Hi Anna, we mark out exhibition halls for fair organisers, and our crews still spend whole nights on their knees with tape and chalk. I want a robot that drives itself round an empty hall and prints stand corners, numbers and symbols on the floor in ink. We'd build 20 a year for our own crews, who also have to mend them on site. It should work at 1.0 m/s, reach 1.5 m/s between jobs, and last 12 hours on a charge from a 25 V battery, at 60 W on average at most. It carries 0.6 litre of ink. I need characters at least 75 mm high and marks within 20 mm of the plan, in halls up to 100 m square with nothing stuck to the walls.

It has to pass doors with 850 mm clear and fit a van bay 950 mm long and 1.2 m high. Two people lift it, so aim for 45 kg. Expect dusty concrete, 5% ramps, and crates up to 0.9 m high that mustn't blind it. People wander in, so it must stop within 1 m of noticing one, and it must survive hitting a pillar at top speed. A driven wheel will take 500 N at a duct's edge. Someone will shove the robot with 200 N at 750 mm above the floor, or heave the front over a sill with 250 N on one grip, or lean 200 N sideways on it. The printing gear will clog, so it has to come away for cleaning without tools.

Keep the build near 12,000 euros, bought parts included. Our workshop does light metalwork with two people. We have no welder, and at this volume I won't pay for hard moulds.

---

**What the hall does to the robot**

The pillar sets the structure. At 45 kg and 1.5 m/s the robot carries ½ × 45 × 1.5² = 51 J, and at the 50 kg that it weighs, 56 J. If a soft edge gives way over 24 mm with a force that rises evenly, the peak is 2 × 51 / 0.024 = 4.2 kN at 45 kg, but 4.7 at 50. I reckon the structure for 4.2 kN and let the edge give way over 30 mm, which keeps the peak to 2 × 56 / 0.030 = 3.7 kN.

The ramp sets the drive. Climbing 5% takes 22 N, rolling at 2% takes 9 N and gaining speed at 0.7 m/s² takes 32 N. That is 63 N, or 3.9 N m at each of two 250 mm wheels.

**Print where the robot turns**

A print head on a cross carriage could mark while the robot stands still, but it adds a motor, a guide and moving hoses. A fixed head needs only the robot's own travel, which suits the cost aim. Mounted 200 mm ahead of the axle, it would shift 3.5 mm sideways for each degree of heading error. I put it under the middle of the axle, where that shift vanishes.

Two separately driven wheels then steer, with two swivel casters 476 mm behind. One wheel that drives and steers would need two motors as well, plus a steering bearing. The head has 32 nozzles at 2.7 mm pitch, so the row spans 83.7 mm. The nozzles sit 25 mm above the floor, 3 mm above the edge of the surrounding shield, and can be raised by 10 mm.

**Drives beside the ink**

Head and bottles side by side need a well 368 mm wide. A servo motor with brake, encoder and plugs is 140 mm long. In line with a gearbox of about 60 mm and a 50 mm wheel on each side, the width becomes 868 mm, which won't pass the door. So the motors lie fore and aft on right-angle gearboxes 64 mm wide, and the robot is 732 mm wide over its beam.

At 20:1 the wheel gets 0.32 × 20 × 0.85 = 5.4 N m against 3.9 needed. Top speed is 115 rpm at the wheel and 2,290 rpm at the motor, which is rated for 3,000 at 24 V and so needs about 18 V. At 25:1 it would need 23 V, and the pack empties towards 21 V.

The gearbox should carry torque only, so each C45 axle runs in two 7204 B angular contact bearings in a milled 6061 mount. Their pressure centres lie 42 mm apart and the wheel's middle 30 mm beyond the outer one, so 500 N at the tyre becomes 500 × 72 / 42 = 860 N there. The axle's stub has 0.06 mm of play in the gearbox.

**A forked deck that meets the pillar**

A welded frame is out. One folded 5 mm 5052 plate replaces most of a frame's joints: two arms carry the drives, the cassette hangs between them, and bolted 20 mm square bars stiffen the plate. A wheel at a duct's edge bends an arm by 500 N × 129 mm = 65 N m at the side bar's edge, which is 141 MPa if only the mount's 110 mm of plate resists.

The arms fold down to an 80 x 40 x 3 box beam with a rubber switching edge. A blow at mid-span bends the beam between its inner bolts by 4,200 × 440 / 4 = 462 N m, or 50 MPa. The folds are weaker. Half the blow, 48 mm below the deck's mid-plane, puts 102 N m on a section 116 x 5 mm, which is 211 MPa where 5052 yields at about 190. A 5 mm gusset therefore props each flange against its side bar.

**Seeing over the crates**

Two low scanners would see feet, but crates would hide the walls, and two cost more than one. One 360-degree scanner on a mast looks out 1,026 mm above the floor, over the crates and the mast's own top. Whatever lies below is left to the bumper, which won't do for people, so the check below asks for a low scanner too.

The mast is a 120 x 40 x 4 mm box section. A 200 N shove at 750 mm gives about 10 MPa at the working light's window. The scanner, stop button, bumper and computer watchdog feed a two-channel safety relay, which drops the brakes and cuts the motors.

**An ink cassette that lifts out**

Head, pump, filter, ink and cleaner hang from one plate with two handles. The plate lies on two rails, and pointed pins catch it up to 9 mm off centre. One plug and two turn latches release it. The sheet and posts must be anodised against ink, which the model doesn't show yet. Latches and bottle rings are printed in nylon powder, which needs no mould.

**What 20 a year allows**

Sheet parts are laser-cut and folded, with threads drilled in jigs. Bars are sawn and drilled. The parts that need true seats are milled or turned. The cover is vacuum-formed ABS with 3° of draft over a single raised tool: an injection mould is ruled out, and a folded metal cover with these facets would need welded corners. Motors, gearboxes, wheels, casters, scanner and print head are bought.

**Power and leads**

The load averages 56.5 W, or 59.5 W with the working light always on. A 25 V, 32 Ah pack holds 800 Wh, and 95% of it lasts 12.7 hours at the full 60 W. With 29 Ah it would be 11.6 hours with the light on. Motor leads rise through one grommet on each side. The mast's leads run inside it to six coded plugs beside the battery.

**Building and mending**

The deck gets its bars, gussets and beam first. Each gusset is clamped hard against its flange while its screws are tightened. The drives, built on the bench, go up onto dowels and get their wheels, and then come the casters, with shims so that all four wheels bear. Most electronics go on as one wired plate, then the mast and the cover. On site the cover comes off with four screws, and then the mast with four more, its six plugs and the cassette's plug.

**Check against the brief**

- Speed: met. 1.5 m/s takes about 18 V, and the pack still gives 21 V when it is nearly empty.
- Running time: missed once the pack ages. New, it gives 12.7 hours at 60 W: the brief takes 60 × 12 / 0.95 = 758 Wh, and the pack holds 800. Worn to 80% it gives 10.1 hours, so it must grow to about 38 Ah. The 25 V supply is met. The 60 W limit isn't shown: with the light on, my estimates leave 0.5 W. The draw must be measured, and whatever the low scanner asked for below takes beyond the limit must be saved elsewhere.
- Ink and characters: met, with 0.6 litre and 83.7 mm against 75.
- Marks within 20 mm, and halls of 100 m: to be tested. In mid-hall the bare walls are 50 m off, so the scanner's range and its error there must be worked out first.
- Size: met as drawn, at 732 mm wide, 847 long and 1,046 high. That leaves 118 mm of the door's width and 103 of the van bay's length for the rollers. The bumper must still strike before they do; to be checked once they are drawn.
- Mass: missed. The parts add up to about 50 kg, though a window in the deck under the battery tray saves 0.3 kg. The cassette, 4.7 kg, is carried apart, which leaves about 45.6 kg to lift. Another 0.6 kg must come off, and as much again as the low scanner, the rollers and the larger pack will add; where is to be worked out with them.
- Ramp: met. At 50 kg it takes 4.3 N m of the 5.4.
- Crates: met, with the scan at 1,026 mm against 900.
- Dusty concrete: not shown for the ink. Its hold on dust must be tried, and a brush added ahead of the head if it fails.
- Stopping: missed for anyone kneeling or small, so a low safety-rated scanner must be added in front, its watts to be worked out. Otherwise to be tested. Reaction takes 0.33 s, or 0.50 m. The brakes then give 205 N, which adds 0.31 m down a ramp at 50 kg, so it stops in 0.81 m. Tyre grip on dust is unproven. So is the scanner: a unit that both navigates and is safety-rated must be confirmed, and until then only the stop button, watchdog and bumper can be relied on.
- Pillar: to be tested. At 50 kg the peak is 3.7 kN, below the 4.2 I designed for, which it would reach at 56 kg. That leaves room for the low scanner, the rollers and the larger pack. But a pillar in front of one arm puts the whole blow on one flange, 204 N m or 422 MPa without its gusset. What the gusset takes there must be worked out, and a second one added at the arm's outer edge if it falls short. The gussets work only if they are set hard against the flanges, which is why they are clamped there. The bumper softens a collision at speed and doesn't prevent it.
- Duct edge: met by calculation, at 141 MPa against 190.
- Shove: the mast holds, at 10 MPa where 6063-T6 yields at about 170, but the target is missed when the robot can't roll away. At 50 kg the weight would have to act 200 × 750 / 490 = 306 mm inside the line it tips over. I estimate 160 mm for a shove from behind with the brakes on, and about 300 from the side, so it can tip. With the cassette out and the rest lightened to 45 kg, it would take 200 × 750 / 441 = 340 mm. Rollers just off the floor at all four corners must therefore catch it: the front ones more than 340 − 160 = 180 mm ahead of the axle, the rear ones at the tail, and all more than 340 mm out to each side. The gap they need at a ramp's foot adds to these distances, how much to be worked out.
- Grips: the handles hold, at 109 MPa under the sideways load, and 304 yields at about 205. The latches are to be tested, because they sit 45 mm ahead of the handles' middle, and 250 N can lever about 530 N onto one.
- Cleaning without tools: met, as plug, latches and cassette all come free by hand.
- Cost: not costed. All parts must be priced against the 12,000 euros before release. The fixed head, folded deck and formed cover serve it; a second scanner won't.

**It can still tip, or miss a child**

The low scanner, the corner rollers, the larger pack and the rest of the lightening aren't in the model that follows yet. The scanner and the rollers hold up its release.

design.py (build123d, millimetres) builds the pieces and their assembly, and ends with product, the parts list, where each made piece names the folder of its shop programs. Its other words: bodies: what moves as one, the first standing still; joins: how the copies of a body hold; joints: a tree, each at 0 in the pose drawn; stops: copies that meet at the end of a range; couples: gears, screws, belts and cables; rolls: how it runs on the floor; cables: drawn only; order: each copy with the way it comes from, and how far; show: about six seconds of the product at work; along: threaded on before the wire is fixed; yearly: how many are made in a year; spec: the ratings, loads, sizes and flows of such a product; drives: what moves each axis; tools: tool points with their payload. Part 1 of 4:

FILE: design.py
"""Autonomous floor marking robot: two driven wheels, two casters, a scanner mast and an ink-jet cassette.

Sizes are in the robot's own axes: x to its left, y to its rear, z up, from the floor under the axle's middle.
ROBOT sets it on the floor, where it drives along +x.
"""

import math
from functools import cache
from itertools import pairwise
from typing import NamedTuple

from build123d import *


UP, DOWN, FORE, AFT, LEFT, RIGHT = (0, 0, 1), (0, 0, -1), (0, -1, 0), (0, 1, 0), (1, 0, 0), (-1, 0, 0)
SIDES = (1, -1)  # left, right
STANDING = (Align.CENTER, Align.CENTER, Align.MIN)
PITCH = {3: 0.5, 4: 0.7, 5: 0.8, 6: 1, 8: 1.25, 16: 1.5}  # M16 is a gland thread
CLEAR = {3: 3.4, 4: 4.5, 5: 5.5, 6: 6.6, 8: 9}
LEAD_IN, EDGE_BREAK = 0.5, 0.3  # cut edges that a hand meets are broken by the programs, and drawn square
DOWEL_SLOT, DOWEL_CLEAR = (8, 6.03), 6.3  # one dowel of a pair locates in a reamed hole, the other clocks in a slot that points at it


class Holes(NamedTuple):
    """Like holes: their mouths, the drill's way, the diameter (a thread's major) and the full depth."""

    at: list
    along: tuple
    d: float
    depth: float
    thread: float = 0  # length tapped
    reamed: bool = False


def grid(xs, ys):
    return [(x, y) for x in xs for y in ys]


def both(*values):
    return [side * v for side in SIDES for v in values]


def from_top(points, z, d, depth, **more):
    return Holes([(x, y, z) for x, y in points], DOWN, d, depth, **more)


def from_below(points, z, d, depth, **more):
    return Holes([(x, y, z) for x, y in points], UP, d, depth, **more)


def from_front(points, y, d, depth, **more):
    return Holes([(x, y, z) for x, z in points], AFT, d, depth, **more)


def from_rear(points, y, d, depth, **more):
    return Holes([(x, y, z) for x, z in points], FORE, d, depth, **more)


def from_side(points, x, d, depth, **more):
    return Holes([(x, y, z) for y, z in points], RIGHT if x > 0 else LEFT, d, depth, **more)


# ---------------------------------------------------------------- main sizes
WIDTH, LENGTH, HEIGHT = 732, 847, 1046
WHEEL_D, WHEEL_W, TRACK = 250, 50, 666
AXLE_Z = WHEEL_D / 2
DECK_Z, DECK_T = 185, 5
DECK_TOP = DECK_Z + DECK_T
SHEET, BEND_R = 2, 2  # brackets, trays and the cassette's frame

# ---------------------------------------------------------------- front beam and bumper
BEAM_H, BEAM_W, BEAM_WALL, BEAM_R = 80, 40, 3, 2
BEAM_Y, BEAM_Z = -162, 165
CAP_T, CAP_PLUG, CAP_PRESS, CAP_RIBS = 3, 12, 0.08, (3, 6.5, 10)
BEAM_L = WIDTH - 2 * CAP_T
BEAM_FACE, BEAM_BACK = BEAM_Y - BEAM_W / 2, BEAM_Y + BEAM_W / 2
BUMPER_Z, BUMPER_H, BUMPER_REACH, BUMPER_RAIL_T = 139, 25, 50, 10
BUMPER_SCREW_X = both(65, 195, 325)
NUT_BAR_X, NUT_BAR_L, NUT_BAR_H, NUT_BAR_T = 250, 80, 40, 8
BEAM_BOLT_DX, BEAM_BOLT_Z, BUMPER_LEAD_D = 30, (BUMPER_Z, 158), 8
NUT_BAR_Z = sum(BEAM_BOLT_Z) / 2
BEAM_BOLT_X = both(NUT_BAR_X - BEAM_BOLT_DX, NUT_BAR_X + BEAM_BOLT_DX)
BEAM_TAPS = from_front(grid(BUMPER_SCREW_X, [BUMPER_Z - BEAM_Z]), -BEAM_W / 2, 3, BEAM_WALL, thread=BEAM_WALL)
BEAM_HOLES = [BEAM_TAPS, from_front([(NUT_BAR_X, BUMPER_Z - BEAM_Z)], -BEAM_W / 2, BUMPER_LEAD_D, BEAM_W),
              from_rear(grid(BEAM_BOLT_X, [z - BEAM_Z for z in BEAM_BOLT_Z]), BEAM_W / 2, CLEAR[6], BEAM_WALL)]
NUT_BAR_TAPS = from_rear(grid(both(BEAM_BOLT_DX), [z - NUT_BAR_Z for z in BEAM_BOLT_Z]), 0, 6, NUT_BAR_T, thread=NUT_BAR_T)
NUT_BAR_HOLES = [NUT_BAR_TAPS, from_rear([(0, BUMPER_Z - NUT_BAR_Z)], 0, BUMPER_LEAD_D, NUT_BAR_T)]

# ---------------------------------------------------------------- cover
COVER_HALF, COVER_FRONT, COVER_REAR = 285, 132, LENGTH + BEAM_FACE - BUMPER_REACH - 3  # the length is over the screws' heads
COVER_WALL, COVER_R, COVER_DRAFT, COVER_GAP = 2.6, 22, 3, 0.3
COVER_H, ROOF_RISE = 200, 3  # at the ridge; degrees by which the roof rises to the front
RIDGE_Y, TAIL_SLOPE, COVER_CORNER = 436, 39, 62
SHOULDER_X, SHOULDER_SLOPE = 245, 40
FACET_AT, FACET_SLOPE, FACET_TURN = (280, 139, 138), 33, 40  # three-cornered facet over each front corner
COVER_SCREW_Z, COVER_BRACKET_W, COVER_BRACKET_H, COVER_BRACKET_L, COVER_BRACKET_HOLES = 26, 24, 36, 46, (18, 38)
COVER_WASHER = (5.3, 15, 1.2)  # DIN 9021, spreads the screw's load on the plastic
SOCKET_X, SOCKET_Z, SOCKET_FACE = (118, 62), 222, 590  # main switch and charge socket, in a bay of the tail that is open behind and above
SOCKET_MID = sum(SOCKET_X) / 2
BAY_W, BAY_H, BAY_LAP, BAY_R, BAY_GAP = 120, 68, 2, 10, 1.2  # the cover laps over the bay's walls
MAST_NOTCH, MAST_NOTCH_R, SEAL_STRIP_W, SEAL_STRIP_T, SEAL_STRIP_PRESS = (96, 96), 5, 8, 1.5, 0.3  # lets the mast's leads in, behind the mast

# ---------------------------------------------------------------- chassis
WELL_HALF, WELL_FRONT, WELL_REAR, SHIELD_Z, SHIELD_T = 184, -130, 72, 22, 3
WELL_R = 35  # eases the wheels' load round the roots of the deck's arms
ARM_HALF, ARM_END, ARM_TAPER, DECK_BEND_R, DECK_CORNER_R = 300, 70, 40, 6, 6
DECK_FOLD = BEAM_BACK + DECK_T + DECK_BEND_R
MEMBER_W, MEMBER_H, MEMBER_FRONT, MEMBER_REAR = 20, 20, -125, 605
MEMBER_X = WELL_HALF + MEMBER_W / 2
MAST_Y = 105
CROSS_W, CROSS_SCREW_X, CROSS_END_DY = 50, both(130, 160), 13
BRIDGE_Y, BRIDGE_SCREW_X = 414, (-100, 0, 100)
RAIL_H, RAIL_REAR, RAIL_SCREW_Y, PIN_Y = 10, 70, (-100, 50), -25
MEMBER_SCREW_Y, SHIELD_SCREW_Y = (MAST_Y, 270, 370, 470), (-65, 15)
BRACKET_SCREW_Y = [y for d in COVER_BRACKET_HOLES for y in (COVER_FRONT + COVER_WALL + d, COVER_REAR - COVER_WALL - d)]
GUSSET_T, GUSSET_REAR, GUSSET_TOE, GUSSET_SCREW_Y = 5, -35, 12, (-115, -45)
GUSSET_X = MEMBER_X + MEMBER_W / 2
END_SCREW_Y = (MAST_Y - CROSS_END_DY, MAST_Y + CROSS_END_DY, BRIDGE_Y)
M6_BLIND, M6_THROUGH = dict(d=6, depth=18, thread=14), dict(d=6, depth=MEMBER_H, thread=MEMBER_H)
MEMBER_HOLES = [from_top(grid([0], [*RAIL_SCREW_Y, *MEMBER_SCREW_Y, *BRACKET_SCREW_Y]), 0, **M6_THROUGH),
                from_side(grid(END_SCREW_Y, [-MEMBER_H / 2]), MEMBER_W / 2, CLEAR[6], MEMBER_W),
                from_side(grid(SHIELD_SCREW_Y, [-MEMBER_H / 2]), MEMBER_W / 2, 5, MEMBER_W, thread=MEMBER_W),
                from_side(grid(GUSSET_SCREW_Y, [-MEMBER_H / 2]), MEMBER_W / 2, 6, MEMBER_W, thread=MEMBER_W)]

# ---------------------------------------------------------------- drive; z runs outward along the axle
GEAR_RATIO, GEAR_FACE, GEAR_SIZE, GEAR_PILOT, GEAR_BOLTS = 20, 252, 64, 40, grid(both(26), both(26))
GEAR_BARREL, GEAR_FLANGE, GEAR_BORE, SET_SCREW_AT = 85, 97, 14, 78
MOTOR_SIZE, MOTOR_L, MOTOR_PILOT, MOTOR_BOLT_CIRCLE, MOTOR_FLANGE_T = 60, 72, 50, 70, 8  # 60 mm servo flange
MOTOR_SHAFT, MOTOR_SHAFT_L, MOTOR_FLAT, MOTOR_TAIL = 14, 30, 6, 8
BRAKE_D, BRAKE_L, ENCODER_L, MOTOR_PLUG_L, MOTOR_PLUG_DX = 54, 32, 24, 12, 17
LEVER_AT, LEVER_L, LEVER_SHAFT, LEVER_BOSS, LEVER_DEPTH, LEVER_SWING = 20, 45, 8, 29, 12, 90  # the brake's hand release
MOTOR_BOLTS = grid(both(MOTOR_BOLT_CIRCLE / math.sqrt(8)), both(MOTOR_BOLT_CIRCLE / math.sqrt(8)))
# A matched pair of 7204 B, back to back on k6: the nut preloads them, and their pressure centres lie 42 apart
BEARING_BORE, BEARING_D, BEARING_W, BEARING_RACE, BEARING_PRESS = 20, 47, 14, 28.6, 0.01
MOUNT_T, MOUNT_W, MOUNT_TOP_W, MOUNT_DROP, MOUNT_HEAD, MOUNT_R = 46, 76, 110, 38, 22, 10
MOUNT_TOP = DECK_Z - AXLE_Z
MOUNT_X, MOUNT_SCREWS, MOUNT_DOWELS = GEAR_FACE + MOUNT_T / 2, grid(both(11), both(42)), grid([0], both(20))
MOUNT_SLOT_DEPTH = 12
SPIGOT_H, SEAL_CAP_GAP = 2.6, 0.6  # the seal cap's flange stands off the mount, so that its screws clamp the outer rings
SEAL_CAP_Z = MOUNT_T + SEAL_CAP_GAP
STACK_TOP = SEAL_CAP_Z - SPIGOT_H
SEAT_Z = STACK_TOP - 2 * BEARING_W
SEAL_D, SEAL_W, COLLAR_D = 35, 7, 25  # DIN 3760 shaft seal
SEAL_CAP_D, SEAL_CAP_T, SEAL_CAP_BOLTS, RING_CLEAR_D = 68, 8, [(29, 0), (0, 29), (-29, 0), (0, -29)], 41
HUB_Z = TRACK / 2 - WHEEL_W / 2 - GEAR_FACE
AXLE_START, AXLE_END, SLIP, LOCK_NUT_T, RELIEF_W, RELIEF_D = -52, HUB_Z + WHEEL_W - 1, 0.02, 6, 2, 18.4
AXLE_RELIEF_Z, AXLE_CENTRE_D = SEAT_Z - 0.5, 5.5
AXLE_SHOULDER, STUB_PLAY = 1, 0.06  # the stub floats in the hollow shaft, which takes torque only
TAB_T, TAB_SLOT = 1, (5, 21, 2, BEARING_BORE, SEAT_Z - 7.5)  # MB4 tab washer, and its slot as a keyway
# DIN 6885 keys: width, length, depth in the shaft, shaft diameter, place along the axle
GEAR_KEY, WHEEL_KEY = (5, 32, 3, GEAR_BORE, -24), (6, 36, 3.5, BEARING_BORE, HUB_Z + WHEEL_W / 2)
END_WASHER_D, END_WASHER_T = 28, 3
RIM_D, RIM_T, HUB_D, WEB_T, RIBS, RIB_T, TREAD_W, TYRE_R = 170, 6, 44, 5, 6, 7, 34, 13
GEAR_BOLT_SEAT = 35
MOUNT_FACE_HOLES = [from_top(GEAR_BOLTS, MOUNT_T, CLEAR[5], MOUNT_T), from_top(GEAR_BOLTS, MOUNT_T, 10, MOUNT_T - GEAR_BOLT_SEAT),
                    from_top(SEAL_CAP_BOLTS, MOUNT_T, 4, 14, thread=11)]
MOUNT_TOP_HOLES = [from_rear([(y, MOUNT_T / 2 + x) for x, y in MOUNT_SCREWS], MOUNT_TOP, **M6_BLIND),
                   from_rear([(y, MOUNT_T / 2 + x) for x, y in MOUNT_DOWELS[:1]], MOUNT_TOP, 6, 14, reamed=True)]
AXLE_TAP = from_top([(0, 0)], AXLE_END, 8, 24, thread=19)
GEAR_TAPS = from_top(GEAR_BOLTS, 0, 5, 12, thread=12)
GEAR_MOTOR_TAPS = from_side([(y, z - GEAR_SIZE / 2) for y, z in MOTOR_BOLTS], GEAR_FLANGE, 4, 12, thread=12)
GEAR_SET_TAP = from_top([(SET_SCREW_AT, 0)], 13 - GEAR_SIZE / 2, 5, 7, thread=7)

# ---------------------------------------------------------------- casters
CASTER_X, CASTER_Y, CASTER_H, CASTER_D, CASTER_W, TRAIL, CASTER_TURN = 245, 476, 164, 125, 50, 48, 58
CASTER_PLATE, CASTER_PLATE_T, CASTER_BOLTS = (80, 105), 4, grid(both(30), both(40))  # EN 12532 plate, holes 80 x 60
CASTER_RIM_D, CASTER_AXLE_D, FORK_HALF, FORK_T, FORK_TOP, KINGPIN_D = 88, 12, 31, 3, 14, 12
FORK_BEAD_W, FORK_BEAD_H, RACE_D = 16, 2, 74
CASTER_DROP = CASTER_H - CASTER_D / 2
CASTER_SHIM_T, CASTER_BLOCK_SCREWS = 1, grid(both(15), both(20))  # the shims are chosen so that all four wheels bear and the scan is level
CASTER_BLOCK_T = DECK_Z - CASTER_H - CASTER_SHIM_T
CASTER_BLOCK_HOLES = [from_below(CASTER_BOLTS, 0, 8, CASTER_BLOCK_T, thread=CASTER_BLOCK_T),
                      from_below(CASTER_BLOCK_SCREWS, 0, 6, CASTER_BLOCK_T, thread=CASTER_BLOCK_T)]

# ---------------------------------------------------------------- mast, scanner, lamps, control panel
MAST_W, MAST_D, MAST_WALL, MAST_R, MAST_TOP = 120, 40, 4, 3, 1000
FOOT_L, FOOT_T, PLUG_H, PLUG_PLAY, PLUG_R = 220, 12, 45, 0.6, 3
FOOT_BOLTS, FOOT_DOWELS, FOOT_SLOT = grid(both(94), both(12)), grid(both(74), [0]), (56, 20)
PLUG_SCREWS = grid(both(42), (12, 34))
MAST_Z = DECK_TOP + FOOT_T
MAST_L, MAST_FACE, MAST_BACK = MAST_TOP - MAST_Z, MAST_Y - MAST_D / 2, MAST_Y + MAST_D / 2
LIGHT_Z, LIGHT_PANEL, LIGHT_PANEL_T, LIGHT_SCREWS = 400, (114, 256), 3, grid(both(48), both(118))
LIGHT_WINDOW, LIGHT_WINDOW_R = (64, 220), 10
LAMP_BOARD, LAMP_BOARD_HOLES, LAMP_SPACER = (44, 200), grid([0], both(70)), 20
LAMP_BOARD_PLUGS = {"IN": (0, -92), "LEFT": (12, 92), "RIGHT": (-12, 92)}
SCANNER_W, SCANNER_H, SCANNER_BASE_H, SCANNER_BODY_H, SCANNER_HOOD_H, SCANNER_HEAD_D = 115, 222, 27, 122, 33, 46
SCANNER_BACK, SCANNER_PLUG_X, SCANNER_PLUG_Z, SCANNER_PLUG_Y = 57, 20, 14, -80
SCANNER_Z = HEIGHT - SCANNER_H
SCANNER_BRACKET, SCANNER_BRACKET_T, SCANNER_BRACKET_R, MAST_HEAD_Z = (112, 160), 8, 6, 914
SCANNER_Y = MAST_FACE - SCANNER_BRACKET_T - SCANNER_BACK
SCANNER_BOLTS, SCANNER_DOWELS = grid(both(42), both(48)), grid(both(42), [0])  # about the mast's head
SCANNER_DOWEL_L, SCANNER_DOWEL_DEPTH, SCANNER_SLEEVE = 22, 8, (6.4, 10, 40)  # the sleeves lead the screws across the mast's hollow and bear on its front wall
RATING_PLATE, RATING_PLATE_AT = (56, 30, 0.6), (24, SCANNER_BASE_H + 19)
CROWN_SCREWS, CROWN_SCREW_Z, BASE_SCREW_Z, CASE_SCREW_L = grid(both(30), both(30)), SCANNER_HOOD_H - 3, 16, 8
SCANNER_LEAD_Z, GROMMET_HOLE, GROMMET_BORE, GROMMET_D, GROMMET_LIP = 792, 25, 19, 31, 2
SMALL_GROMMET_HOLE, SMALL_GROMMET_BORE, SMALL_GROMMET_D = 22, 14, 26  # the hole passes a plug beside the other lead
BEACON_L, BEACON_W, BEACON_T, BEACON_LENS, BEACON_SCREW = 88, 34, 13, (26, 68, 12), 39
PANEL_W, PANEL_H, PANEL_D, PANEL_WALL, PANEL_R = 120, 82, 105, 3, 8
PANEL_FIXINGS, PANEL_SCREWS, PANEL_LEAD_D = grid(both(18), both(28)), grid(both(53), both(34)), GROMMET_D + 1
STOP_AT, METER_AT, USB_AT, BUTTONS_AT = (-30, 0), (32, 17), (32, -17), grid([4], (24, -24, 0))  # on/off, reset, brake release
PANEL_LEAD, TIE_LUG_W, TIE_LUG_T, TIE_Z, TIE_W = 6, 8, 3, 13, 3.6
GLAND_Z = 268
FOOT_GROMMETS = grid(both(17), [GLAND_Z - MAST_Z])  # in the mast's back
PANEL_HOLE, SMALL_PANEL_HOLE = 22.5, 16.3  # IEC 60947-5-1 mounting holes, with room for the paint


def up_mast(points, z):
    return [(x, z - MAST_Z + dz) for x, dz in points]


MAST_LIGHT_TAPS = from_front(up_mast(LIGHT_SCREWS, LIGHT_Z), -MAST_D / 2, 3, MAST_WALL, thread=MAST_WALL)
MAST_BOARD_TAPS = from_rear(up_mast(LAMP_BOARD_HOLES, LIGHT_Z), MAST_D / 2, 3, MAST_WALL, thread=MAST_WALL)
MAST_PANEL_TAPS = from_rear(up_mast(PANEL_FIXINGS, MAST_HEAD_Z), MAST_D / 2, 4, MAST_WALL, thread=MAST_WALL)
MAST_BEACON_TAPS = [from_side(up_mast(grid([0], both(BEACON_SCREW)), MAST_HEAD_Z), x, 3, MAST_WALL, thread=MAST_WALL) for x in both(MAST_W / 2)]
MAST_GLAND_TAP = from_side(up_mast([(0, 0)], GLAND_Z), -MAST_W / 2, 16, MAST_WALL, thread=MAST_WALL)
MAST_DOWEL_HOLE = from_front(up_mast(SCANNER_DOWELS[:1], MAST_HEAD_Z), -MAST_D / 2, 6, MAST_WALL, reamed=True)
MAST_FRONT_HOLES = [MAST_LIGHT_TAPS, from_front(up_mast(SCANNER_BOLTS, MAST_HEAD_Z), -MAST_D / 2, CLEAR[6], MAST_WALL),
                    from_front(up_mast([(0, 0)], SCANNER_LEAD_Z), -MAST_D / 2, SMALL_GROMMET_HOLE, MAST_WALL)]
MAST_REAR_HOLES = [MAST_BOARD_TAPS, MAST_PANEL_TAPS, from_rear(PLUG_SCREWS, MAST_D / 2, CLEAR[6], MAST_WALL),
                   from_rear(up_mast(SCANNER_BOLTS, MAST_HEAD_Z), MAST_D / 2, SCANNER_SLEEVE[1] + 0.5, MAST_WALL),
                   from_rear([*up_mast([(0, 0)], MAST_HEAD_Z), *FOOT_GROMMETS], MAST_D / 2, GROMMET_HOLE, MAST_WALL)]
MAST_SIDE_HOLES = [*MAST_BEACON_TAPS, MAST_GLAND_TAP, *(from_side(up_mast([(0, 0)], MAST_HEAD_Z), x, 8, MAST_WALL) for x in both(MAST_W / 2))]
FOOT_HOLES, FOOT_DOWEL_HOLE = from_top(FOOT_BOLTS, FOOT_T, CLEAR[8], FOOT_T), from_below(FOOT_DOWELS[:1], 0, 6, FOOT_T, reamed=True)
FOOT_TAPS = from_rear([(x, FOOT_T + z) for x, z in PLUG_SCREWS], MAST_D / 2 - MAST_WALL, 6, 19, thread=15)
CROSS_TOP_HOLES = [from_top(grid(CROSS_SCREW_X, [0]), 0, **M6_THROUGH), from_top(FOOT_BOLTS, 0, 8, MEMBER_H, thread=MEMBER_H)]
CROSS_END_HOLES = [from_side(grid(both(CROSS_END_DY), [-MEMBER_H / 2]), x, **M6_BLIND) for x in both(WELL_HALF)]
BRIDGE_HOLES = [from_top(grid(BRIDGE_SCREW_X, [0]), 0, **M6_THROUGH), *(from_side([(0, -MEMBER_H / 2)], x, **M6_BLIND) for x in both(WELL_HALF))]
SCANNER_BRACKET_HOLES = [from_top(SCANNER_BOLTS, SCANNER_BRACKET_T, CLEAR[6], SCANNER_BRACKET_T),
                         from_top(SCANNER_DOWELS, SCANNER_BRACKET_T, DOWEL_CLEAR, SCANNER_BRACKET_T)]
SCANNER_TAPS = from_rear([(x, MAST_HEAD_Z - SCANNER_Z + z) for x, z in SCANNER_BOLTS], SCANNER_BACK, 6, 16, thread=16)
SCANNER_DOWEL_HOLES = from_rear([(x, MAST_HEAD_Z - SCANNER_Z + z) for x, z in SCANNER_DOWELS], SCANNER_BACK, 6, SCANNER_DOWEL_DEPTH)

# ---------------------------------------------------------------- under the cover
BATTERY, BATTERY_Y, BATTERY_PLUG_Z, BATTERY_PLUG_DY = (210, 140, 80), 275, 52, 25  # there is height for a second pack, under a taller strap
DECK_WINDOW = (180, 130)  # lightens the deck under the battery's tray, which covers it
TRAY_LIP, TRAY_PLAY, TRAY_L, STRAP_W, STRAP_PAD_T, STRAP_GAP, STRAP_SCREWS = 25, 1, 190, 150, 8, 5.4, grid(both(45), both(85))  # the foam is squeezed by a third
CONTROLLER_X, CONTROLLER_Y, CONTROLLER, CONTROLLER_SCREWS = 243, 366, (58, 120, 28), grid(both(20), both(54))
CHOPPER_AT, CHOPPER, CHOPPER_SCREWS = (CONTROLLER_X, 198), (50, 90, 30), grid([0], both(39))
MOTOR_GROMMET = (235, 268)
# The mast's leads end in coded M12 plugs (IEC 61076-2), on a bracket beside the battery
CONNECTOR_AT, CONNECTOR_BRACKET_W, CONNECTOR_BRACKET_H, CONNECTOR_BRACKET_L, CONNECTOR_SCREWS = (-150, 256), 60, 96, 38, grid([0], (14, 30))
CONNECTORS = dict(zip(("CASSETTE", "SCANNER", "LAMPS", "USB", "PANEL", "ETHERNET"), grid((-15, 15), (30, 56, 82))))
M12_NOSE, M12_TAIL, M12_THREAD, M12_PLUG_L = 10, 20, 7, 34
PLATE_Y, PLATE, PLATE_T, PLATE_SPACER, PLATE_SCREWS = 492, (356, 206), 4, 8, grid(both(168), both(93))
PLATE_Z = DECK_TOP + PLATE_SPACER
PLATE_TOP = PLATE_Z + PLATE_T
DIN_X, DIN_Y, DIN_L, DIN_W, DIN_H, DIN_SCREWS = -70, 445, 180, 35, 7.5, grid(both(80), [0])  # EN 60715 top-hat rail
# Units on the rail: place across, width, length, height
RADIO, CONTACTOR, RELAY, STABILISER = (-2, 35, 96, 80), (-62, 27, 86, 66), (-99, 45, 96, 85), (-139, 32, 96, 85)
CONTACTOR_X = (CONTACTOR[0], CONTACTOR[0] + CONTACTOR[1] + 1)
COMPUTER_X, COMPUTER_Y, COMPUTER, COMPUTER_SCREWS = 96, 470, (100, 110, 50), grid(both(56), both(40))
COMPUTER_SOCKETS = {"BOARD": (-33, 14), "WATCHDOG": (-11, 14), "LEFT CAN": (11, 14), "LAN": (-33, 34), "RIGHT CAN": (-11, 34), "USB": (33, 34)}
BOARD_T, BOARD_SPACER, BOARD_PLUG_H = 1.6, 8, 8
POWER_X, POWER_Y, POWER_BOARD = -70, 552, (180, 76)
POWER_BOARD_HOLES = grid((-85, -15, 85), both(33))
POWER_PLUGS = {"RADIO": (48, -29), "DRIVES": (13, -29), "RELAY": (-35, -29), "STABILISER": (-64, -29), "COMPUTER": (58, 29),
               "BATTERY": (13, 29), "LAMPS": (-27, 29), "CASSETTE": (-48, 29), "SCANNER": (-70, 29)}
SOCKET_FOOT, SOCKET_SCREWS, PLATE_NOTCH = (80, 30), grid(both(10), [-20]), (BAY_W + 10, 45)


def moved(points, dx, dy):
    return [(x + dx, y + dy) for x, y in points]


PLATE_TAPS = [from_top([*moved(DIN_SCREWS, DIN_X, DIN_Y - PLATE_Y), *moved(COMPUTER_SCREWS, COMPUTER_X, COMPUTER_Y - PLATE_Y)], PLATE_T, 4, PLATE_T, thread=PLATE_T),
              from_top(moved(POWER_BOARD_HOLES, POWER_X, POWER_Y - PLATE_Y), PLATE_T, 3, PLATE_T, thread=PLATE_T)]

# ---------------------------------------------------------------- ink cassette
LID_Z, LID_T, LID_FRONT, LID_REAR, LID_R = DECK_TOP + RAIL_H, 5, -138, 76, 6
LID_HALF, LID_TOP = WELL_HALF + MEMBER_W, LID_Z + LID_T
LID_WINDOWS = [((-5, -30), (110, 70)), ((100, 35), (80, 30))]
HANDLE_X, HANDLE_Y, HANDLE_SPAN, HANDLE_H, HANDLE_D, HANDLE_R = 175, -40, 165, 98, 10, 20
FRAME_HALF, FRAME_FRONT, FRAME_REAR, FRAME_Z, FRAME_FLANGE = 172, -120, 56, 30, 18
FLOOR_Z = FRAME_Z + SHEET
FEET, RUBBER_FOOT_D, RUBBER_FOOT_H = [*grid(both(150), [-104]), *grid(both(132), [40])], 20, FRAME_Z - SHIELD_Z
FRAME_SCREWS = grid((-140, 0, 140), [FRAME_FRONT - 10])
POSTS, POST_D, POST_L = grid(both(154), [44]), 12, LID_Z - FLOOR_Z
BOTTLE_X, BOTTLE_Y, BOTTLE_D, BOTTLE_H, BOTTLE_NECK, BOTTLE_CAP_D, BOTTLE_CAP_H = 118, -35, 70, 176, 38, 46, 22  # 0.6 litre
BOTTLE_HOLE, BOTTLE_RING_D, BOTTLE_RING_H, BOTTLE_RING_EARS = BOTTLE_D + 2, 78, 20, grid([0], both(43))
BOTTLE_RING_SCREWS = [p for x in both(BOTTLE_X) for p in moved(BOTTLE_RING_EARS, x, BOTTLE_Y)]
BOTTLE_SPOUT_Z, INK_LEVEL, CLEANER_LEVEL = BOTTLE_H + 43, 166, 60
COUPLING_Z, COUPLING_D, COUPLING_SPIGOT, COUPLING_RIM, COUPLING_BARB = BOTTLE_SPOUT_Z - 6, 14, (8, 8), (16, 2), 0.6
HEAD, NOZZLES, NOZZLE_PITCH = (110, 60, 130), 32, 2.7
HEAD_Z = SHIELD_Z + 3  # at their lowest the nozzles stay above the shield's edge and the cassette's feet
HEAD_SCREWS, HEAD_ADJUST = grid(both(40), (55, 105)), 10
HEAD_BRACKET_W, HEAD_BRACKET_H, HEAD_BRACKET_L, HEAD_BRACKET_SCREWS = 130, 116, 21, grid(both(55), [14])
HEAD_BOARD, HEAD_BOARD_Z, HEAD_BOARD_HOLES = (150, 76), 112, grid(both(70), both(33))
HEAD_BOARD_PLUGS = {"LEAD": (48, 30), "HEAD": (0, 0), "PUMP": (50, -31), "BUTTON": (22, 30), "SENSOR": (-48, -31)}
PUMP_AT, PUMP, PUMP_SCREWS, FILTER_AT, FILTER_D, FILTER_H = (-25, -62), (64, 34, 36), grid(both(22), [0]), (52, -58), 28, 55
VALVE_AT, CLEAN_AT, LEAD_SOCKET_AT, LEAD_PLUG_H = (62, -84), (-62, -84), (-127, 36), 44
LEAD_PLUG_TURN, PANEL_UNIT_L = 143, 34
# The pins' cones catch 9 each way, which is all that well and mast let the cassette wander
PIN_D, PIN_LAND, PIN_TIP_D, PIN_CONE, PIN_FOOT_D, PIN_FOOT_L, PIN_PRESS, PIN_PLAY = 20, 4, 2, 30, 8, 9, 0.03, 0.6
PIN_L = PIN_LAND + (PIN_D - PIN_TIP_D) / 2 / math.tan(math.radians(PIN_CONE))
LATCH_AT, LATCH_HEAD_D, LATCH_H, LATCH_CAM_D, LATCH_CAM_T, LATCH_FLAT, LATCH_STEM_D = grid(both(230), [-85]), 48, 36, 64, 6, 22, 20
LATCH_PLAY = 0.6  # over the plate and round the pivot
LATCH_PIVOT_D, LATCH_PIVOT_L = 8, 25  # ISO 7379 shoulder screw
LATCH_BASE_D, LATCH_LIFT, LATCH_WASHER = 40, 0.3, (8.4, 16, 1.6)  # the steel washer under the pivot's head takes the lift
FRICTION_D, FRICTION_T, FRICTION_SQUEEZE = 20, 5, 1.5  # sponge washer under the latch
LATCH_SEAT = LATCH_PIVOT_L - LATCH_WASHER[2]
LATCH_TURN, STOP_R, STOP_PIN_D, STOP_PIN_L = 180, 15, 4, 10  # a pin in the deck runs in a groove under the latch
STOP_PINS = [(x, y - math.copysign(STOP_R, x)) for x, y in LATCH_AT]
RAIL_HOLES = [from_top(grid([0], RAIL_SCREW_Y), RAIL_H, CLEAR[6], RAIL_H), from_top(grid([0], RAIL_SCREW_Y), RAIL_H, 11, 6.5),
              from_top([(0, PIN_Y)], RAIL_H, PIN_FOOT_D, RAIL_H, reamed=True)]
HANDLE_TAPS = from_below(grid([0], both(HANDLE_SPAN / 2)), 0, 6, 18, thread=14)
POST_TAPS = [from_below([(0, 0)], 0, 4, 16, thread=12), from_top([(0, 0)], POST_L, 4, 16, thread=12)]
HEAD_TAPS = from_rear(HEAD_SCREWS, HEAD[1] / 2, 4, 10, thread=10)
PUMP_TAPS, FILTER_TAP = from_below(PUMP_SCREWS, 0, 4, 10, thread=10), from_below([(0, 0)], 0, 4, 10, thread=10)

# ---------------------------------------------------------------- the deck's holes
DECK_SCREWS = [*grid(both(MEMBER_X), MEMBER_SCREW_Y), *grid(CROSS_SCREW_X, [MAST_Y]), *grid(BRIDGE_SCREW_X, [BRIDGE_Y])]
RAIL_SCREWS, BRACKET_SCREWS = grid(both(MEMBER_X), RAIL_SCREW_Y), grid(both(MEMBER_X), BRACKET_SCREW_Y)
DRIVE_SCREWS = [p for x in both(MOUNT_X) for p in moved(MOUNT_SCREWS, x, 0)]
DRIVE_DOWELS = [p for x in both(MOUNT_X) for p in moved(MOUNT_DOWELS, x, 0)]
BLOCK_SCREWS = [p for x in both(CASTER_X) for p in moved(CASTER_BLOCK_SCREWS, x, CASTER_Y)]
DECK_GROMMETS = grid(both(MOTOR_GROMMET[0]), [MOTOR_GROMMET[1]])
DECK_CONTROLLER_TAPS = from_top([p for x in both(CONTROLLER_X) for p in moved(CONTROLLER_SCREWS, x, CONTROLLER_Y)], DECK_T, 4, DECK_T, thread=DECK_T)
DECK_STRAP_TAPS = from_top(moved(STRAP_SCREWS, 0, BATTERY_Y), DECK_T, 4, DECK_T, thread=DECK_T)
DECK_PLATE_TAPS = from_top(moved(PLATE_SCREWS, 0, PLATE_Y), DECK_T, 4, DECK_T, thread=DECK_T)
DECK_SMALL_TAPS = from_top([*moved(CHOPPER_SCREWS, *CHOPPER_AT), *moved(CONNECTOR_SCREWS, *CONNECTOR_AT), *moved(SOCKET_SCREWS, SOCKET_MID, SOCKET_FACE)],
                           DECK_T, 4, DECK_T, thread=DECK_T)
DECK_DRILLED = [DECK_CONTROLLER_TAPS, DECK_STRAP_TAPS, DECK_PLATE_TAPS, DECK_SMALL_TAPS, from_top(LATCH_AT, DECK_T, 6, DECK_T, thread=DECK_T),
                from_top([*DRIVE_DOWELS, *moved(FOOT_DOWELS, 0, MAST_Y)], DECK_T, 6, DECK_T, reamed=True), from_top(STOP_PINS, DECK_T, STOP_PIN_D, DECK_T, reamed=True)]


# ================================================================ features
def drill(*groups):
    """Cuts groups of holes into the piece that is being built."""
    for holes in groups:
        core = holes.d - PITCH[holes.d] if holes.thread else holes.d
        with Locations(*[Plane(p, z_dir=holes.along) for p in holes.at]):
            if holes.depth > holes.thread:
                Cylinder(core / 2, holes.depth, align=STANDING, mode=Mode.SUBTRACT)
            if holes.thread:
                Cylinder(holes.d / 2, holes.thread, align=STANDING, mode=Mode.SUBTRACT)


def level(z):
    return Plane.XY.offset(z)


def upright(y):
    """The plane of x and z at y; it faces forward."""
    return Plane.XZ.offset(-y)


def slab(size, r=0, plane=Plane.XY, at=((0, 0),)):
    """Rectangles with round corners."""
    with BuildSketch(plane) as sketch:
        with Locations(*at):
            RectangleRounded(size[0], size[1], r) if r else Rectangle(size[0], size[1])
    return sketch.sketch


def slots(length, width, plane=Plane.XY, at=((0, 0),), turn=0):
    with BuildSketch(plane) as sketch:
        with Locations(*at):
            SlotOverall(length, width, rotation=turn)
    return sketch.sketch


def discs(d, plane=Plane.XY, at=((0, 0),)):
    with BuildSketch(plane) as sketch:
        with Locations(*at):
            Circle(d / 2)
    return sketch.sketch


def hexagon(across_flats, plane=Plane.XY):
    with BuildSketch(plane) as sketch:
        RegularPolygon(across_flats / 2, 6, major_radius=False)
    return sketch.sketch


def outline(corners, plane=Plane.XY):
    """A polygon through corners (u, v) or (u, v, radius)."""
    with BuildSketch(plane) as sketch:
        Polygon(*[c[:2] for c in corners], align=None)
        if sketch.sketch_local.face().normal_at().Z < 0:
            Polygon(*[c[:2] for c in corners[::-1]], align=None, mode=Mode.REPLACE)
        for u, v, r in (c for c in corners if len(c) > 2):
            fillet(sketch.vertices().sort_by_distance((u, v, 0))[0], r)
    return sketch.sketch


def profile(corners):
    """Half the section of a round piece about z, through corners (diameter, z) or (diameter, z, radius)."""
    return outline([(c[0] / 2, *c[1:]) for c in corners], Plane.XZ)


def folded(path, plane=Plane.YZ, t=SHEET, r=BEND_R):
    """The section of a folded sheet: one face runs along the path and the metal lies to its left."""
    points = [Vector(*p) for p in path]
    lefts = [Vector(a.Y - b.Y, b.X - a.X).normalized() for a, b in pairwise(points)]
    near, far = [path[0]], [tuple(points[0] + lefts[0] * t)[:2]]
    for point, (a, b) in zip(points[1:], pairwise(lefts)):
        turns_left, across = a.cross(b).Z > 0, point + (a + b) * (t / (1 + a.dot(b)))
        near.append((point.X, point.Y, r + t if turns_left else r))
        far.append((across.X, across.Y, r if turns_left else r + t))
    return outline([*near, path[-1], tuple(points[-1] + lefts[-1] * t)[:2], *far[::-1]], plane)


def ring_corners(bore, d, length, edge=LEAD_IN):
    """The section of a ring on z = 0 with all four edges chamfered."""
    return [(d - 2 * edge, 0), (d, edge), (d, length - edge), (d - 2 * edge, length),
            (bore + 2 * edge, length), (bore, length - edge), (bore, edge), (bore + 2 * edge, 0)]


def slope(tilt, turn):
    """The normal of a face that is tilted from the level; turn is the way it falls, from the front (0) over the left (90)."""
    tilt, turn = math.radians(tilt), math.radians(turn)
    return Vector(math.sin(tilt) * math.sin(turn), -math.sin(tilt) * math.cos(turn), math.cos(tilt))


# ================================================================ chassis
def deck_outline(front=DECK_FOLD):
    half = [(WELL_HALF, WELL_REAR, WELL_R), (WELL_HALF, front), (ARM_HALF, front), (ARM_HALF, ARM_END, COVER_R),
            (COVER_HALF, ARM_END + ARM_TAPER, COVER_R), (COVER_HALF, COVER_REAR - COVER_CORNER, COVER_R), (COVER_HALF - COVER_CORNER, COVER_REAR, COVER_R)]
    return outline([*half, *[(-c[0], *c[1:]) for c in half[::-1]]])


def make_deck():
    """Forked plate: the arms carry the drives and fold down to the beam, the cassette hangs between them."""
    flange = [(BEAM_BACK, BEAM_Z - BEAM_H / 2 - DECK_Z), (BEAM_BACK, DECK_T), (0, DECK_T)]
    with BuildPart() as deck:
        extrude(deck_outline(), DECK_T)
        for x in (WELL_HALF, -ARM_HALF):
            extrude(folded(flange[::-1], Plane.YZ.offset(x), DECK_T, DECK_BEND_R), ARM_HALF - WELL_HALF)
        extrude(slab(DECK_WINDOW, DECK_CORNER_R, at=[(0, BATTERY_Y)]), DECK_T, mode=Mode.SUBTRACT)
        drill(from_top([*DECK_SCREWS, *RAIL_SCREWS, *BRACKET_SCREWS, *DRIVE_SCREWS, *BLOCK_SCREWS], DECK_T, CLEAR[6], DECK_T),
              from_top(moved(FOOT_BOLTS, 0, MAST_Y), DECK_T, CLEAR[8], DECK_T), from_top(DECK_GROMMETS, DECK_T, GROMMET_HOLE, DECK_T),
              from_front(grid(BEAM_BOLT_X, [z - DECK_Z for z in BEAM_BOLT_Z]), BEAM_BACK, CLEAR[6], DECK_T),
              from_front([(NUT_BAR_X, BUMPER_Z - DECK_Z)], BEAM_BACK, BUMPER_LEAD_D, DECK_T), *DECK_DRILLED)
    return deck.part


def make_side_member():
    with BuildPart() as member:
        extrude(slab((MEMBER_W, MEMBER_REAR - MEMBER_FRONT), at=[(0, (MEMBER_FRONT + MEMBER_REAR) / 2)]), -MEMBER_H)
        drill(*MEMBER_HOLES)
    return member.part


def make_cross_member():
    """Takes the mast's bending moment into the side members."""
    with BuildPart() as member:
        extrude(slab((2 * WELL_HALF, CROSS_W)), -MEMBER_H)
        drill(*CROSS_TOP_HOLES, *CROSS_END_HOLES)
    return member.part


def make_caster_bridge():
    with BuildPart() as bridge:
        extrude(slab((2 * WELL_HALF, MEMBER_W)), -MEMBER_H)
        drill(*BRIDGE_HOLES)
    return bridge.part


def make_front_beam():
    with BuildPart() as beam:
        extrude(slab((BEAM_W, BEAM_H), BEAM_R, Plane.YZ), BEAM_L / 2, both=True)
        extrude(slab((BEAM_W - 2 * BEAM_WALL, BEAM_H - 2 * BEAM_WALL), 0, Plane.YZ), BEAM_L / 2, both=True, mode=Mode.SUBTRACT)
        drill(*BEAM_HOLES)
    return beam.part


def make_beam_gusset():
    """Props the deck's flange against the side member, so that a blow on the bumper can't fold it; y = 0 lies under the deck."""
    front, low = BEAM_BACK + DECK_T, BEAM_Z - BEAM_H / 2 - DECK_Z
    corners = [(front + DECK_BEND_R, 0), (front, -DECK_BEND_R), (front, low, 2), (front + GUSSET_TOE, low, 6), (GUSSET_REAR, -MEMBER_H, 6), (GUSSET_REAR, 0, 2)]
    with BuildPart() as gusset:
        extrude(outline(corners), GUSSET_T)
        drill(from_below(grid(GUSSET_SCREW_Y, [-MEMBER_H / 2]), 0, CLEAR[6], GUSSET_T))
    return gusset.part


def make_nut_bar():
    with BuildPart() as bar:
        extrude(slab((NUT_BAR_L, NUT_BAR_H), 0, Plane.XZ), NUT_BAR_T)
        drill(*NUT_BAR_HOLES)
    return bar.part


def make_tube_cap(width, depth, wall, r):
    """Ribbed end plug of a box section; z = 0 lies on the tube's end."""
    bore = (width - 2 * wall, depth - 2 * wall)
    with BuildPart() as cap:
        extrude(slab((width, depth), r), CAP_T)
        chamfer(cap.faces().sort_by(Axis.Z)[-1].edges(), 1)
        extrude(slab([s - 3 for s in bore], 1), -CAP_PLUG)
        chamfer(cap.faces().sort_by(Axis.Z)[0].edges(), LEAD_IN)
        for z in CAP_RIBS:  # as fitted: free, they are 1 mm larger than the bore and bend back in it
            extrude(slab([s + CAP_PRESS for s in bore], 1, level(-z)), -0.8)
        extrude(slab([s - 7 for s in bore]), -CAP_PLUG, mode=Mode.SUBTRACT)
    return cap.part


def make_bumper_rail():
    half = [(0, BUMPER_H / 2), (-BUMPER_RAIL_T, BUMPER_H / 2), (-BUMPER_RAIL_T, 6), (-8, 6), (-8, 10.5), (-2, 10.5)]
    with BuildPart() as rail:
        extrude(outline([*half, *[(y, -z) for y, z in half[::-1]]], Plane.YZ), WIDTH / 2, both=True)
        drill(from_rear(grid(BUMPER_SCREW_X, [0]), 0, CLEAR[3], 2), from_rear([(NUT_BAR_X, 0)], 0, BUMPER_LEAD_D, 2))
    return rail.part


def make_bumper():
    """Switching edge: a hollow rubber nose with its contact chamber, on a T foot."""
    half = [(-5, 10.6), (-8, 10.6), (-8, 6), (-BUMPER_RAIL_T, 6), (-BUMPER_RAIL_T, BUMPER_H / 2), (-BUMPER_REACH, 9, 8)]
    with BuildPart() as bumper:
        extrude(outline([*half, *[(c[0], -c[1], *c[2:]) for c in half[::-1]]], Plane.YZ), WIDTH / 2, both=True)
        extrude(slots(30, 12, Plane.YZ, [(-30, 0)]), WIDTH / 2 - 3, both=True, mode=Mode.SUBTRACT)
        extrude(discs(4, Plane.YZ, grid([-20], both(BUMPER_H / 2 - 0.5))), WIDTH / 2, both=True, mode=Mode.SUBTRACT)  # the nose folds at these grooves
    return bumper.part

def make_shield():
    """Skirt round the cassette's well; z = 0 is its lower edge."""
    path = [(-WELL_HALF, WELL_REAR - DECK_CORNER_R), (-WELL_HALF, WELL_FRONT), (WELL_HALF, WELL_FRONT), (WELL_HALF, WELL_REAR - DECK_CORNER_R)]
    with BuildPart() as shield:
        extrude(folded(path, Plane.XY, SHIELD_T, SHIELD_T), DECK_Z - SHIELD_Z)
        drill(*(from_side(grid(SHIELD_SCREW_Y, [DECK_Z - MEMBER_H / 2 - SHIELD_Z]), x, CLEAR[5], SHIELD_T) for x in both(WELL_HALF)))
    return shield.part


# ================================================================ drive
def mount_outline():
    half = [(MOUNT_W / 2, -MOUNT_DROP, MOUNT_R), (MOUNT_W / 2, MOUNT_TOP - 2 * MOUNT_HEAD, 2 * MOUNT_R),
            (MOUNT_TOP_W / 2, MOUNT_TOP - MOUNT_HEAD, MOUNT_R), (MOUNT_TOP_W / 2, MOUNT_TOP, 1)]
    return outline([*half, *[(-c[0], *c[1:]) for c in half[::-1]]])


def mount_dowel_slot():
    return slots(*DOWEL_SLOT, upright(MOUNT_TOP), [(y, MOUNT_T / 2 + x) for x, y in MOUNT_DOWELS[1:]])


def make_drive_mount():
    """Bearing housing between gearbox (z = 0) and wheel; +y is up."""
    bore = [(0, 0), (GEAR_PILOT + 2 * LEAD_IN, 0), (GEAR_PILOT, LEAD_IN), (GEAR_PILOT, SEAT_Z), (BEARING_D, SEAT_Z),
            (BEARING_D, MOUNT_T - LEAD_IN), (BEARING_D + 2 * LEAD_IN, MOUNT_T), (0, MOUNT_T)]
    with BuildPart() as mount:
        extrude(mount_outline(), MOUNT_T)
        revolve(profile(bore), mode=Mode.SUBTRACT)
        extrude(mount_dowel_slot(), MOUNT_SLOT_DEPTH, mode=Mode.SUBTRACT)
        drill(*MOUNT_FACE_HOLES, *MOUNT_TOP_HOLES)
    return mount.part


# From the gearbox end: keyed stub, M20 x 1 for the lock nut, its relief, journal, seal collar, wheel seat.
AXLE_GEAR_END = [(GEAR_BORE - STUB_PLAY - 2, AXLE_START), (GEAR_BORE - STUB_PLAY, AXLE_START + 1), (GEAR_BORE - STUB_PLAY, AXLE_SHOULDER),
                 (RELIEF_D, AXLE_SHOULDER), (BEARING_BORE, AXLE_SHOULDER + 0.8), (BEARING_BORE, AXLE_RELIEF_Z), (BEARING_BORE + BEARING_PRESS, AXLE_RELIEF_Z + RELIEF_W),
                 (BEARING_BORE + BEARING_PRESS, STACK_TOP), (COLLAR_D - 2 * LEAD_IN, STACK_TOP), (COLLAR_D, STACK_TOP + LEAD_IN), (COLLAR_D, HUB_Z - 1)]
AXLE_WHEEL_END = [(BEARING_BORE - SLIP - 2, AXLE_END), (BEARING_BORE - SLIP, AXLE_END - 1), (BEARING_BORE - SLIP, HUB_Z), (COLLAR_D - 1, HUB_Z), (COLLAR_D, HUB_Z - 1)]


def make_axle():
    with BuildPart() as axle:
        revolve(profile([(0, AXLE_START + AXLE_CENTRE_D / 2), (AXLE_CENTRE_D, AXLE_START), *AXLE_GEAR_END, *AXLE_WHEEL_END[-2::-1], (0, AXLE_END)]))
        revolve(profile([(RELIEF_D, AXLE_RELIEF_Z), (COLLAR_D, AXLE_RELIEF_Z), (COLLAR_D, AXLE_RELIEF_Z + RELIEF_W), (RELIEF_D, AXLE_RELIEF_Z + RELIEF_W)]), mode=Mode.SUBTRACT)
        for width, length, depth, d, z in (GEAR_KEY, TAB_SLOT, WHEEL_KEY):
            extrude(slots(length, width, Plane.YZ.offset(d / 2 - depth), [(0, z)], 90), width, mode=Mode.SUBTRACT)
        drill(AXLE_TAP)
    return axle.part


# z = 0 is the flange's inner face; the spigot clamps the outer rings, the seal is pressed in from outside.
SEAL_CAP_OUTSIDE = [(BEARING_D - 0.05 - 2 * LEAD_IN, -SPIGOT_H), (BEARING_D - 0.05, LEAD_IN - SPIGOT_H), (BEARING_D - 0.05, 0),
                    (SEAL_CAP_D, 0), (SEAL_CAP_D, SEAL_CAP_T - 1), (SEAL_CAP_D - 2, SEAL_CAP_T)]
SEAL_CAP_SEAT = [(SEAL_D + 2 * LEAD_IN, SEAL_CAP_T), (SEAL_D, SEAL_CAP_T - LEAD_IN), (SEAL_D, SEAL_CAP_T - SEAL_W), (30, SEAL_CAP_T - SEAL_W), (30, -1)]
SEAL_CAP_HOLES = from_top(SEAL_CAP_BOLTS, SEAL_CAP_T, CLEAR[4], SEAL_CAP_T)


def make_seal_cap():
    with BuildPart() as cap:
        revolve(profile([*SEAL_CAP_OUTSIDE, *SEAL_CAP_SEAT, (RING_CLEAR_D, -1), (RING_CLEAR_D, -SPIGOT_H)]))
        drill(SEAL_CAP_HOLES)
    return cap.part


# Bore, outside, length
END_WASHER = (8.5, END_WASHER_D, END_WASHER_T)
RING_EDGE = 0.3


def make_ring(bore, d, length, edge=RING_EDGE):
    with BuildPart() as ring:
        revolve(profile(ring_corners(bore, d, length, edge)))
    return ring.part


def make_end_washer():
    return make_ring(*END_WASHER)


def make_lock_nut():
    """KM4; the narrow face bears on the tab washer."""
    with BuildPart() as nut:
        revolve(profile([(BEARING_BORE, 0), (32, 0), (32, LOCK_NUT_T - 1.7), (26, LOCK_NUT_T), (BEARING_BORE, LOCK_NUT_T)]))
        with PolarLocations(16, 4):
            Box(4, 4, LOCK_NUT_T, align=STANDING, mode=Mode.SUBTRACT)
    return nut.part


def make_tab_washer():
    """MB4: its tongue lies in the axle's slot, its rim leans over the nut."""
    with BuildPart() as washer:  # the rim's teeth, one of them bent into a slot of the nut, are left out
        revolve(profile([(BEARING_BORE + 0.1, 0), (26.4, 0), (35, -2), (36, -1.1), (27, TAB_T), (BEARING_BORE + 0.1, TAB_T)]))
        extrude(slab((3, 4), at=[(BEARING_BORE / 2, 0)]), TAB_T)
    return washer.part


def make_shaft_seal():
    lip = COLLAR_D - 0.3
    with BuildPart() as seal:
        revolve(profile([(SEAL_D, 0), (SEAL_D, SEAL_W), (lip + 2, SEAL_W), (lip, 2.5), (lip + 1.5, 1), (lip + 3.5, 1), (lip + 4, SEAL_W - 2), (SEAL_D - 3, SEAL_W - 2), (SEAL_D - 3, 0)]))
    return seal.part


def make_key(width, length, depth, d, z):
    """Parallel key, lying as on the axle."""
    with BuildPart() as key:
        extrude(slots(length, width, Plane.YZ.offset(d / 2 - depth), [(0, z)], 90), width)
    return key.part


def keyway(key, plane):
    """The section of a hub's keyway."""
    width, _, depth, d, _ = key
    reach = d / 2 - depth + width + 0.3
    return slab((reach, width), 0, plane, [(reach / 2, 0)])


def make_wheel_centre():
    """Ribbed cast centre; z = 0 is the hub's inner face."""
    mid = WHEEL_W / 2
    half = [(BEARING_BORE, LEAD_IN), (BEARING_BORE + 2 * LEAD_IN, 0), (HUB_D - 4, 0), (HUB_D, mid - WEB_T / 2, 5),
            (RIM_D - 2 * RIM_T - 4, mid - WEB_T / 2, 5), (RIM_D - 2 * RIM_T, 1), (RIM_D, 1)]
    rib = [(HUB_D / 2 - 5, 5), (RIM_D / 2 - RIM_T + 1, 7), (RIM_D / 2 - RIM_T + 1, WHEEL_W - 7), (HUB_D / 2 - 5, WHEEL_W - 5)]
    with BuildPart() as centre:
        revolve(profile([*half, *[(c[0], WHEEL_W - c[1], *c[2:]) for c in half[::-1]]]))
        for k in range(RIBS):
            extrude(outline(rib, Plane.XZ.rotated((0, 0, 90 + k * 360 / RIBS))), RIB_T / 2, both=True)
        extrude(keyway(WHEEL_KEY, Plane.XY), WHEEL_W, mode=Mode.SUBTRACT)
    return centre.part


def make_tyre(rim, d, width, tread, r):
    side = (width - tread) / 2
    with BuildPart() as tyre:
        revolve(profile([(rim, 0), (rim + (d - rim) / 6, 0), (d, side, r), (d, width - side, r), (rim + (d - rim) / 6, width), (rim, width)]))
    return tyre.part


GEAR_INPUT = Plane((0, 0, -GEAR_SIZE / 2), x_dir=(0, 1, 0), z_dir=(1, 0, 0))  # from the output's axis toward the motor


def make_gearbox():
    """Case of the right-angle planetary gearbox; z = 0 is its flange, the motor lies toward +x."""
    with BuildPart() as case:
        extrude(slab((GEAR_SIZE, GEAR_SIZE), 3), -GEAR_SIZE)
        extrude(discs(GEAR_PILOT - SLIP), 3)
        chamfer(case.faces().sort_by(Axis.Z)[-1].edges(), LEAD_IN)
        extrude(discs(MOTOR_SIZE - 2, GEAR_INPUT), GEAR_BARREL)
        extrude(slab((MOTOR_SIZE, MOTOR_SIZE), 3, GEAR_INPUT.offset(GEAR_BARREL)), GEAR_FLANGE - GEAR_BARREL)
        revolve(profile([(0, 3), (35, 3), (35, 0), (26.1, 0), (26.1, -10), (54, -10), (54, -42), (26.1, -42), (26.1, -GEAR_SIZE), (0, -GEAR_SIZE)]), mode=Mode.SUBTRACT)
        extrude(discs(12.1, GEAR_INPUT), GEAR_FLANGE, mode=Mode.SUBTRACT)
        extrude(discs(30, GEAR_INPUT.offset(61.9)), GEAR_FLANGE, mode=Mode.SUBTRACT)
        extrude(discs(MOTOR_PILOT, GEAR_INPUT.offset(GEAR_FLANGE)), -3.5, mode=Mode.SUBTRACT)
        drill(GEAR_TAPS, GEAR_MOTOR_TAPS, from_top([(SET_SCREW_AT, 0)], 0, 8, GEAR_SIZE / 2))
    return case.part


def make_gearbox_output():
    with BuildPart() as output:
        revolve(profile([(GEAR_BORE + 2 * LEAD_IN, 0), (26, 0), (26, -10.1), (50, -10.1), (52, -22), (34, -25), (26, -25),
                         (26, -39), (34, -39), (34, -41.9), (26, -41.9), (26, -GEAR_SIZE), (GEAR_BORE, -GEAR_SIZE), (GEAR_BORE, -LEAD_IN)]))
        extrude(keyway(GEAR_KEY, Plane.XY), -GEAR_SIZE, mode=Mode.SUBTRACT)
    return output.part


def make_gearbox_input():
    """Hub for the motor's shaft, and the shaft to the pinion."""
    with BuildPart() as shaft:
        extrude(discs(12, GEAR_INPUT.offset(14)), 48)
        extrude(discs(26, GEAR_INPUT.offset(62)), 31)
        extrude(discs(MOTOR_SHAFT, GEAR_INPUT.offset(GEAR_FLANGE - MOTOR_SHAFT_L - 1)), MOTOR_SHAFT_L, mode=Mode.SUBTRACT)
        drill(GEAR_SET_TAP._replace(depth=10))
    return shaft.part


def make_motor():
    """Case with stator; z = 0 is the flange, the shaft points to +z. Windings and bearings are left out"""
    with BuildPart() as motor:
        extrude(slab((MOTOR_SIZE, MOTOR_SIZE), 3), -MOTOR_L)
        extrude(slab((14, 14), 4, level(-MOTOR_FLANGE_T), [(1.1 * x, 1.1 * y) for x, y in MOTOR_BOLTS]), -MOTOR_L, mode=Mode.SUBTRACT)
        extrude(discs(MOTOR_PILOT - SLIP), 3)
        chamfer(motor.faces().sort_by(Axis.Z)[-1].edges(), LEAD_IN)
        revolve(profile([(0, 3), (MOTOR_SHAFT + 0.1, 3), (MOTOR_SHAFT + 0.1, -12), (31, -12), (31, -60), (MOTOR_TAIL + 0.1, -60), (MOTOR_TAIL + 0.1, -MOTOR_L), (0, -MOTOR_L)]), mode=Mode.SUBTRACT)
        drill(from_top(MOTOR_BOLTS, 0, CLEAR[4], MOTOR_FLANGE_T))
    return motor.part


def make_motor_rotor():
    end = -MOTOR_L - BRAKE_L - ENCODER_L + 8
    with BuildPart() as rotor:
        revolve(profile([(0, MOTOR_SHAFT_L), (MOTOR_SHAFT - 1, MOTOR_SHAFT_L), (MOTOR_SHAFT, MOTOR_SHAFT_L - LEAD_IN), (MOTOR_SHAFT, -12.1), (30, -12.1),
                         (30, -59.9), (MOTOR_TAIL, -59.9), (MOTOR_TAIL, end), (0, end)]))
        extrude(slab((4, MOTOR_SHAFT), 0, level(8), [(MOTOR_FLAT + 2, 0)]), MOTOR_SHAFT_L, mode=Mode.SUBTRACT)
    return rotor.part


def make_brake():
    """Magnet housing of the spring-applied brake; z = 0 lies on the motor. Coil, springs and armature are left out"""
    with BuildPart() as brake:
        extrude(discs(14, Plane.YZ, [(0, -LEVER_AT)]), LEVER_BOSS)
        extrude(discs(BRAKE_D), -BRAKE_L)
        drill(from_top([(0, 0)], 0, 46, 10), from_top([(0, 0)], 0, 12, BRAKE_L), from_side([(0, -LEVER_AT)], LEVER_BOSS, LEVER_SHAFT + 0.1, LEVER_DEPTH),
              from_side([(0, -LEVER_AT)], LEVER_BOSS - LEVER_DEPTH + 2.1, LEVER_SHAFT + 3.1, 2.2))
    return brake.part


def make_brake_lever():
    """A quarter turn draws the armature back; the eccentric and its stop past centre, inside the brake, are left out"""
    with BuildPart() as lever:
        extrude(discs(LEVER_SHAFT, Plane.YZ.offset(LEVER_BOSS - LEVER_DEPTH), [(0, -LEVER_AT)]), LEVER_DEPTH + 1)
        extrude(discs(LEVER_SHAFT + 3, Plane.YZ.offset(LEVER_BOSS - LEVER_DEPTH), [(0, -LEVER_AT)]), 2)
        extrude(discs(14, Plane.YZ.offset(LEVER_BOSS + 0.1), [(0, -LEVER_AT)]), 6)
        extrude(slots(LEVER_L + 10, 10, Plane.YZ.offset(LEVER_BOSS + 3), [(0, -LEVER_AT - LEVER_L / 2)], 90), 3)
    return lever.part
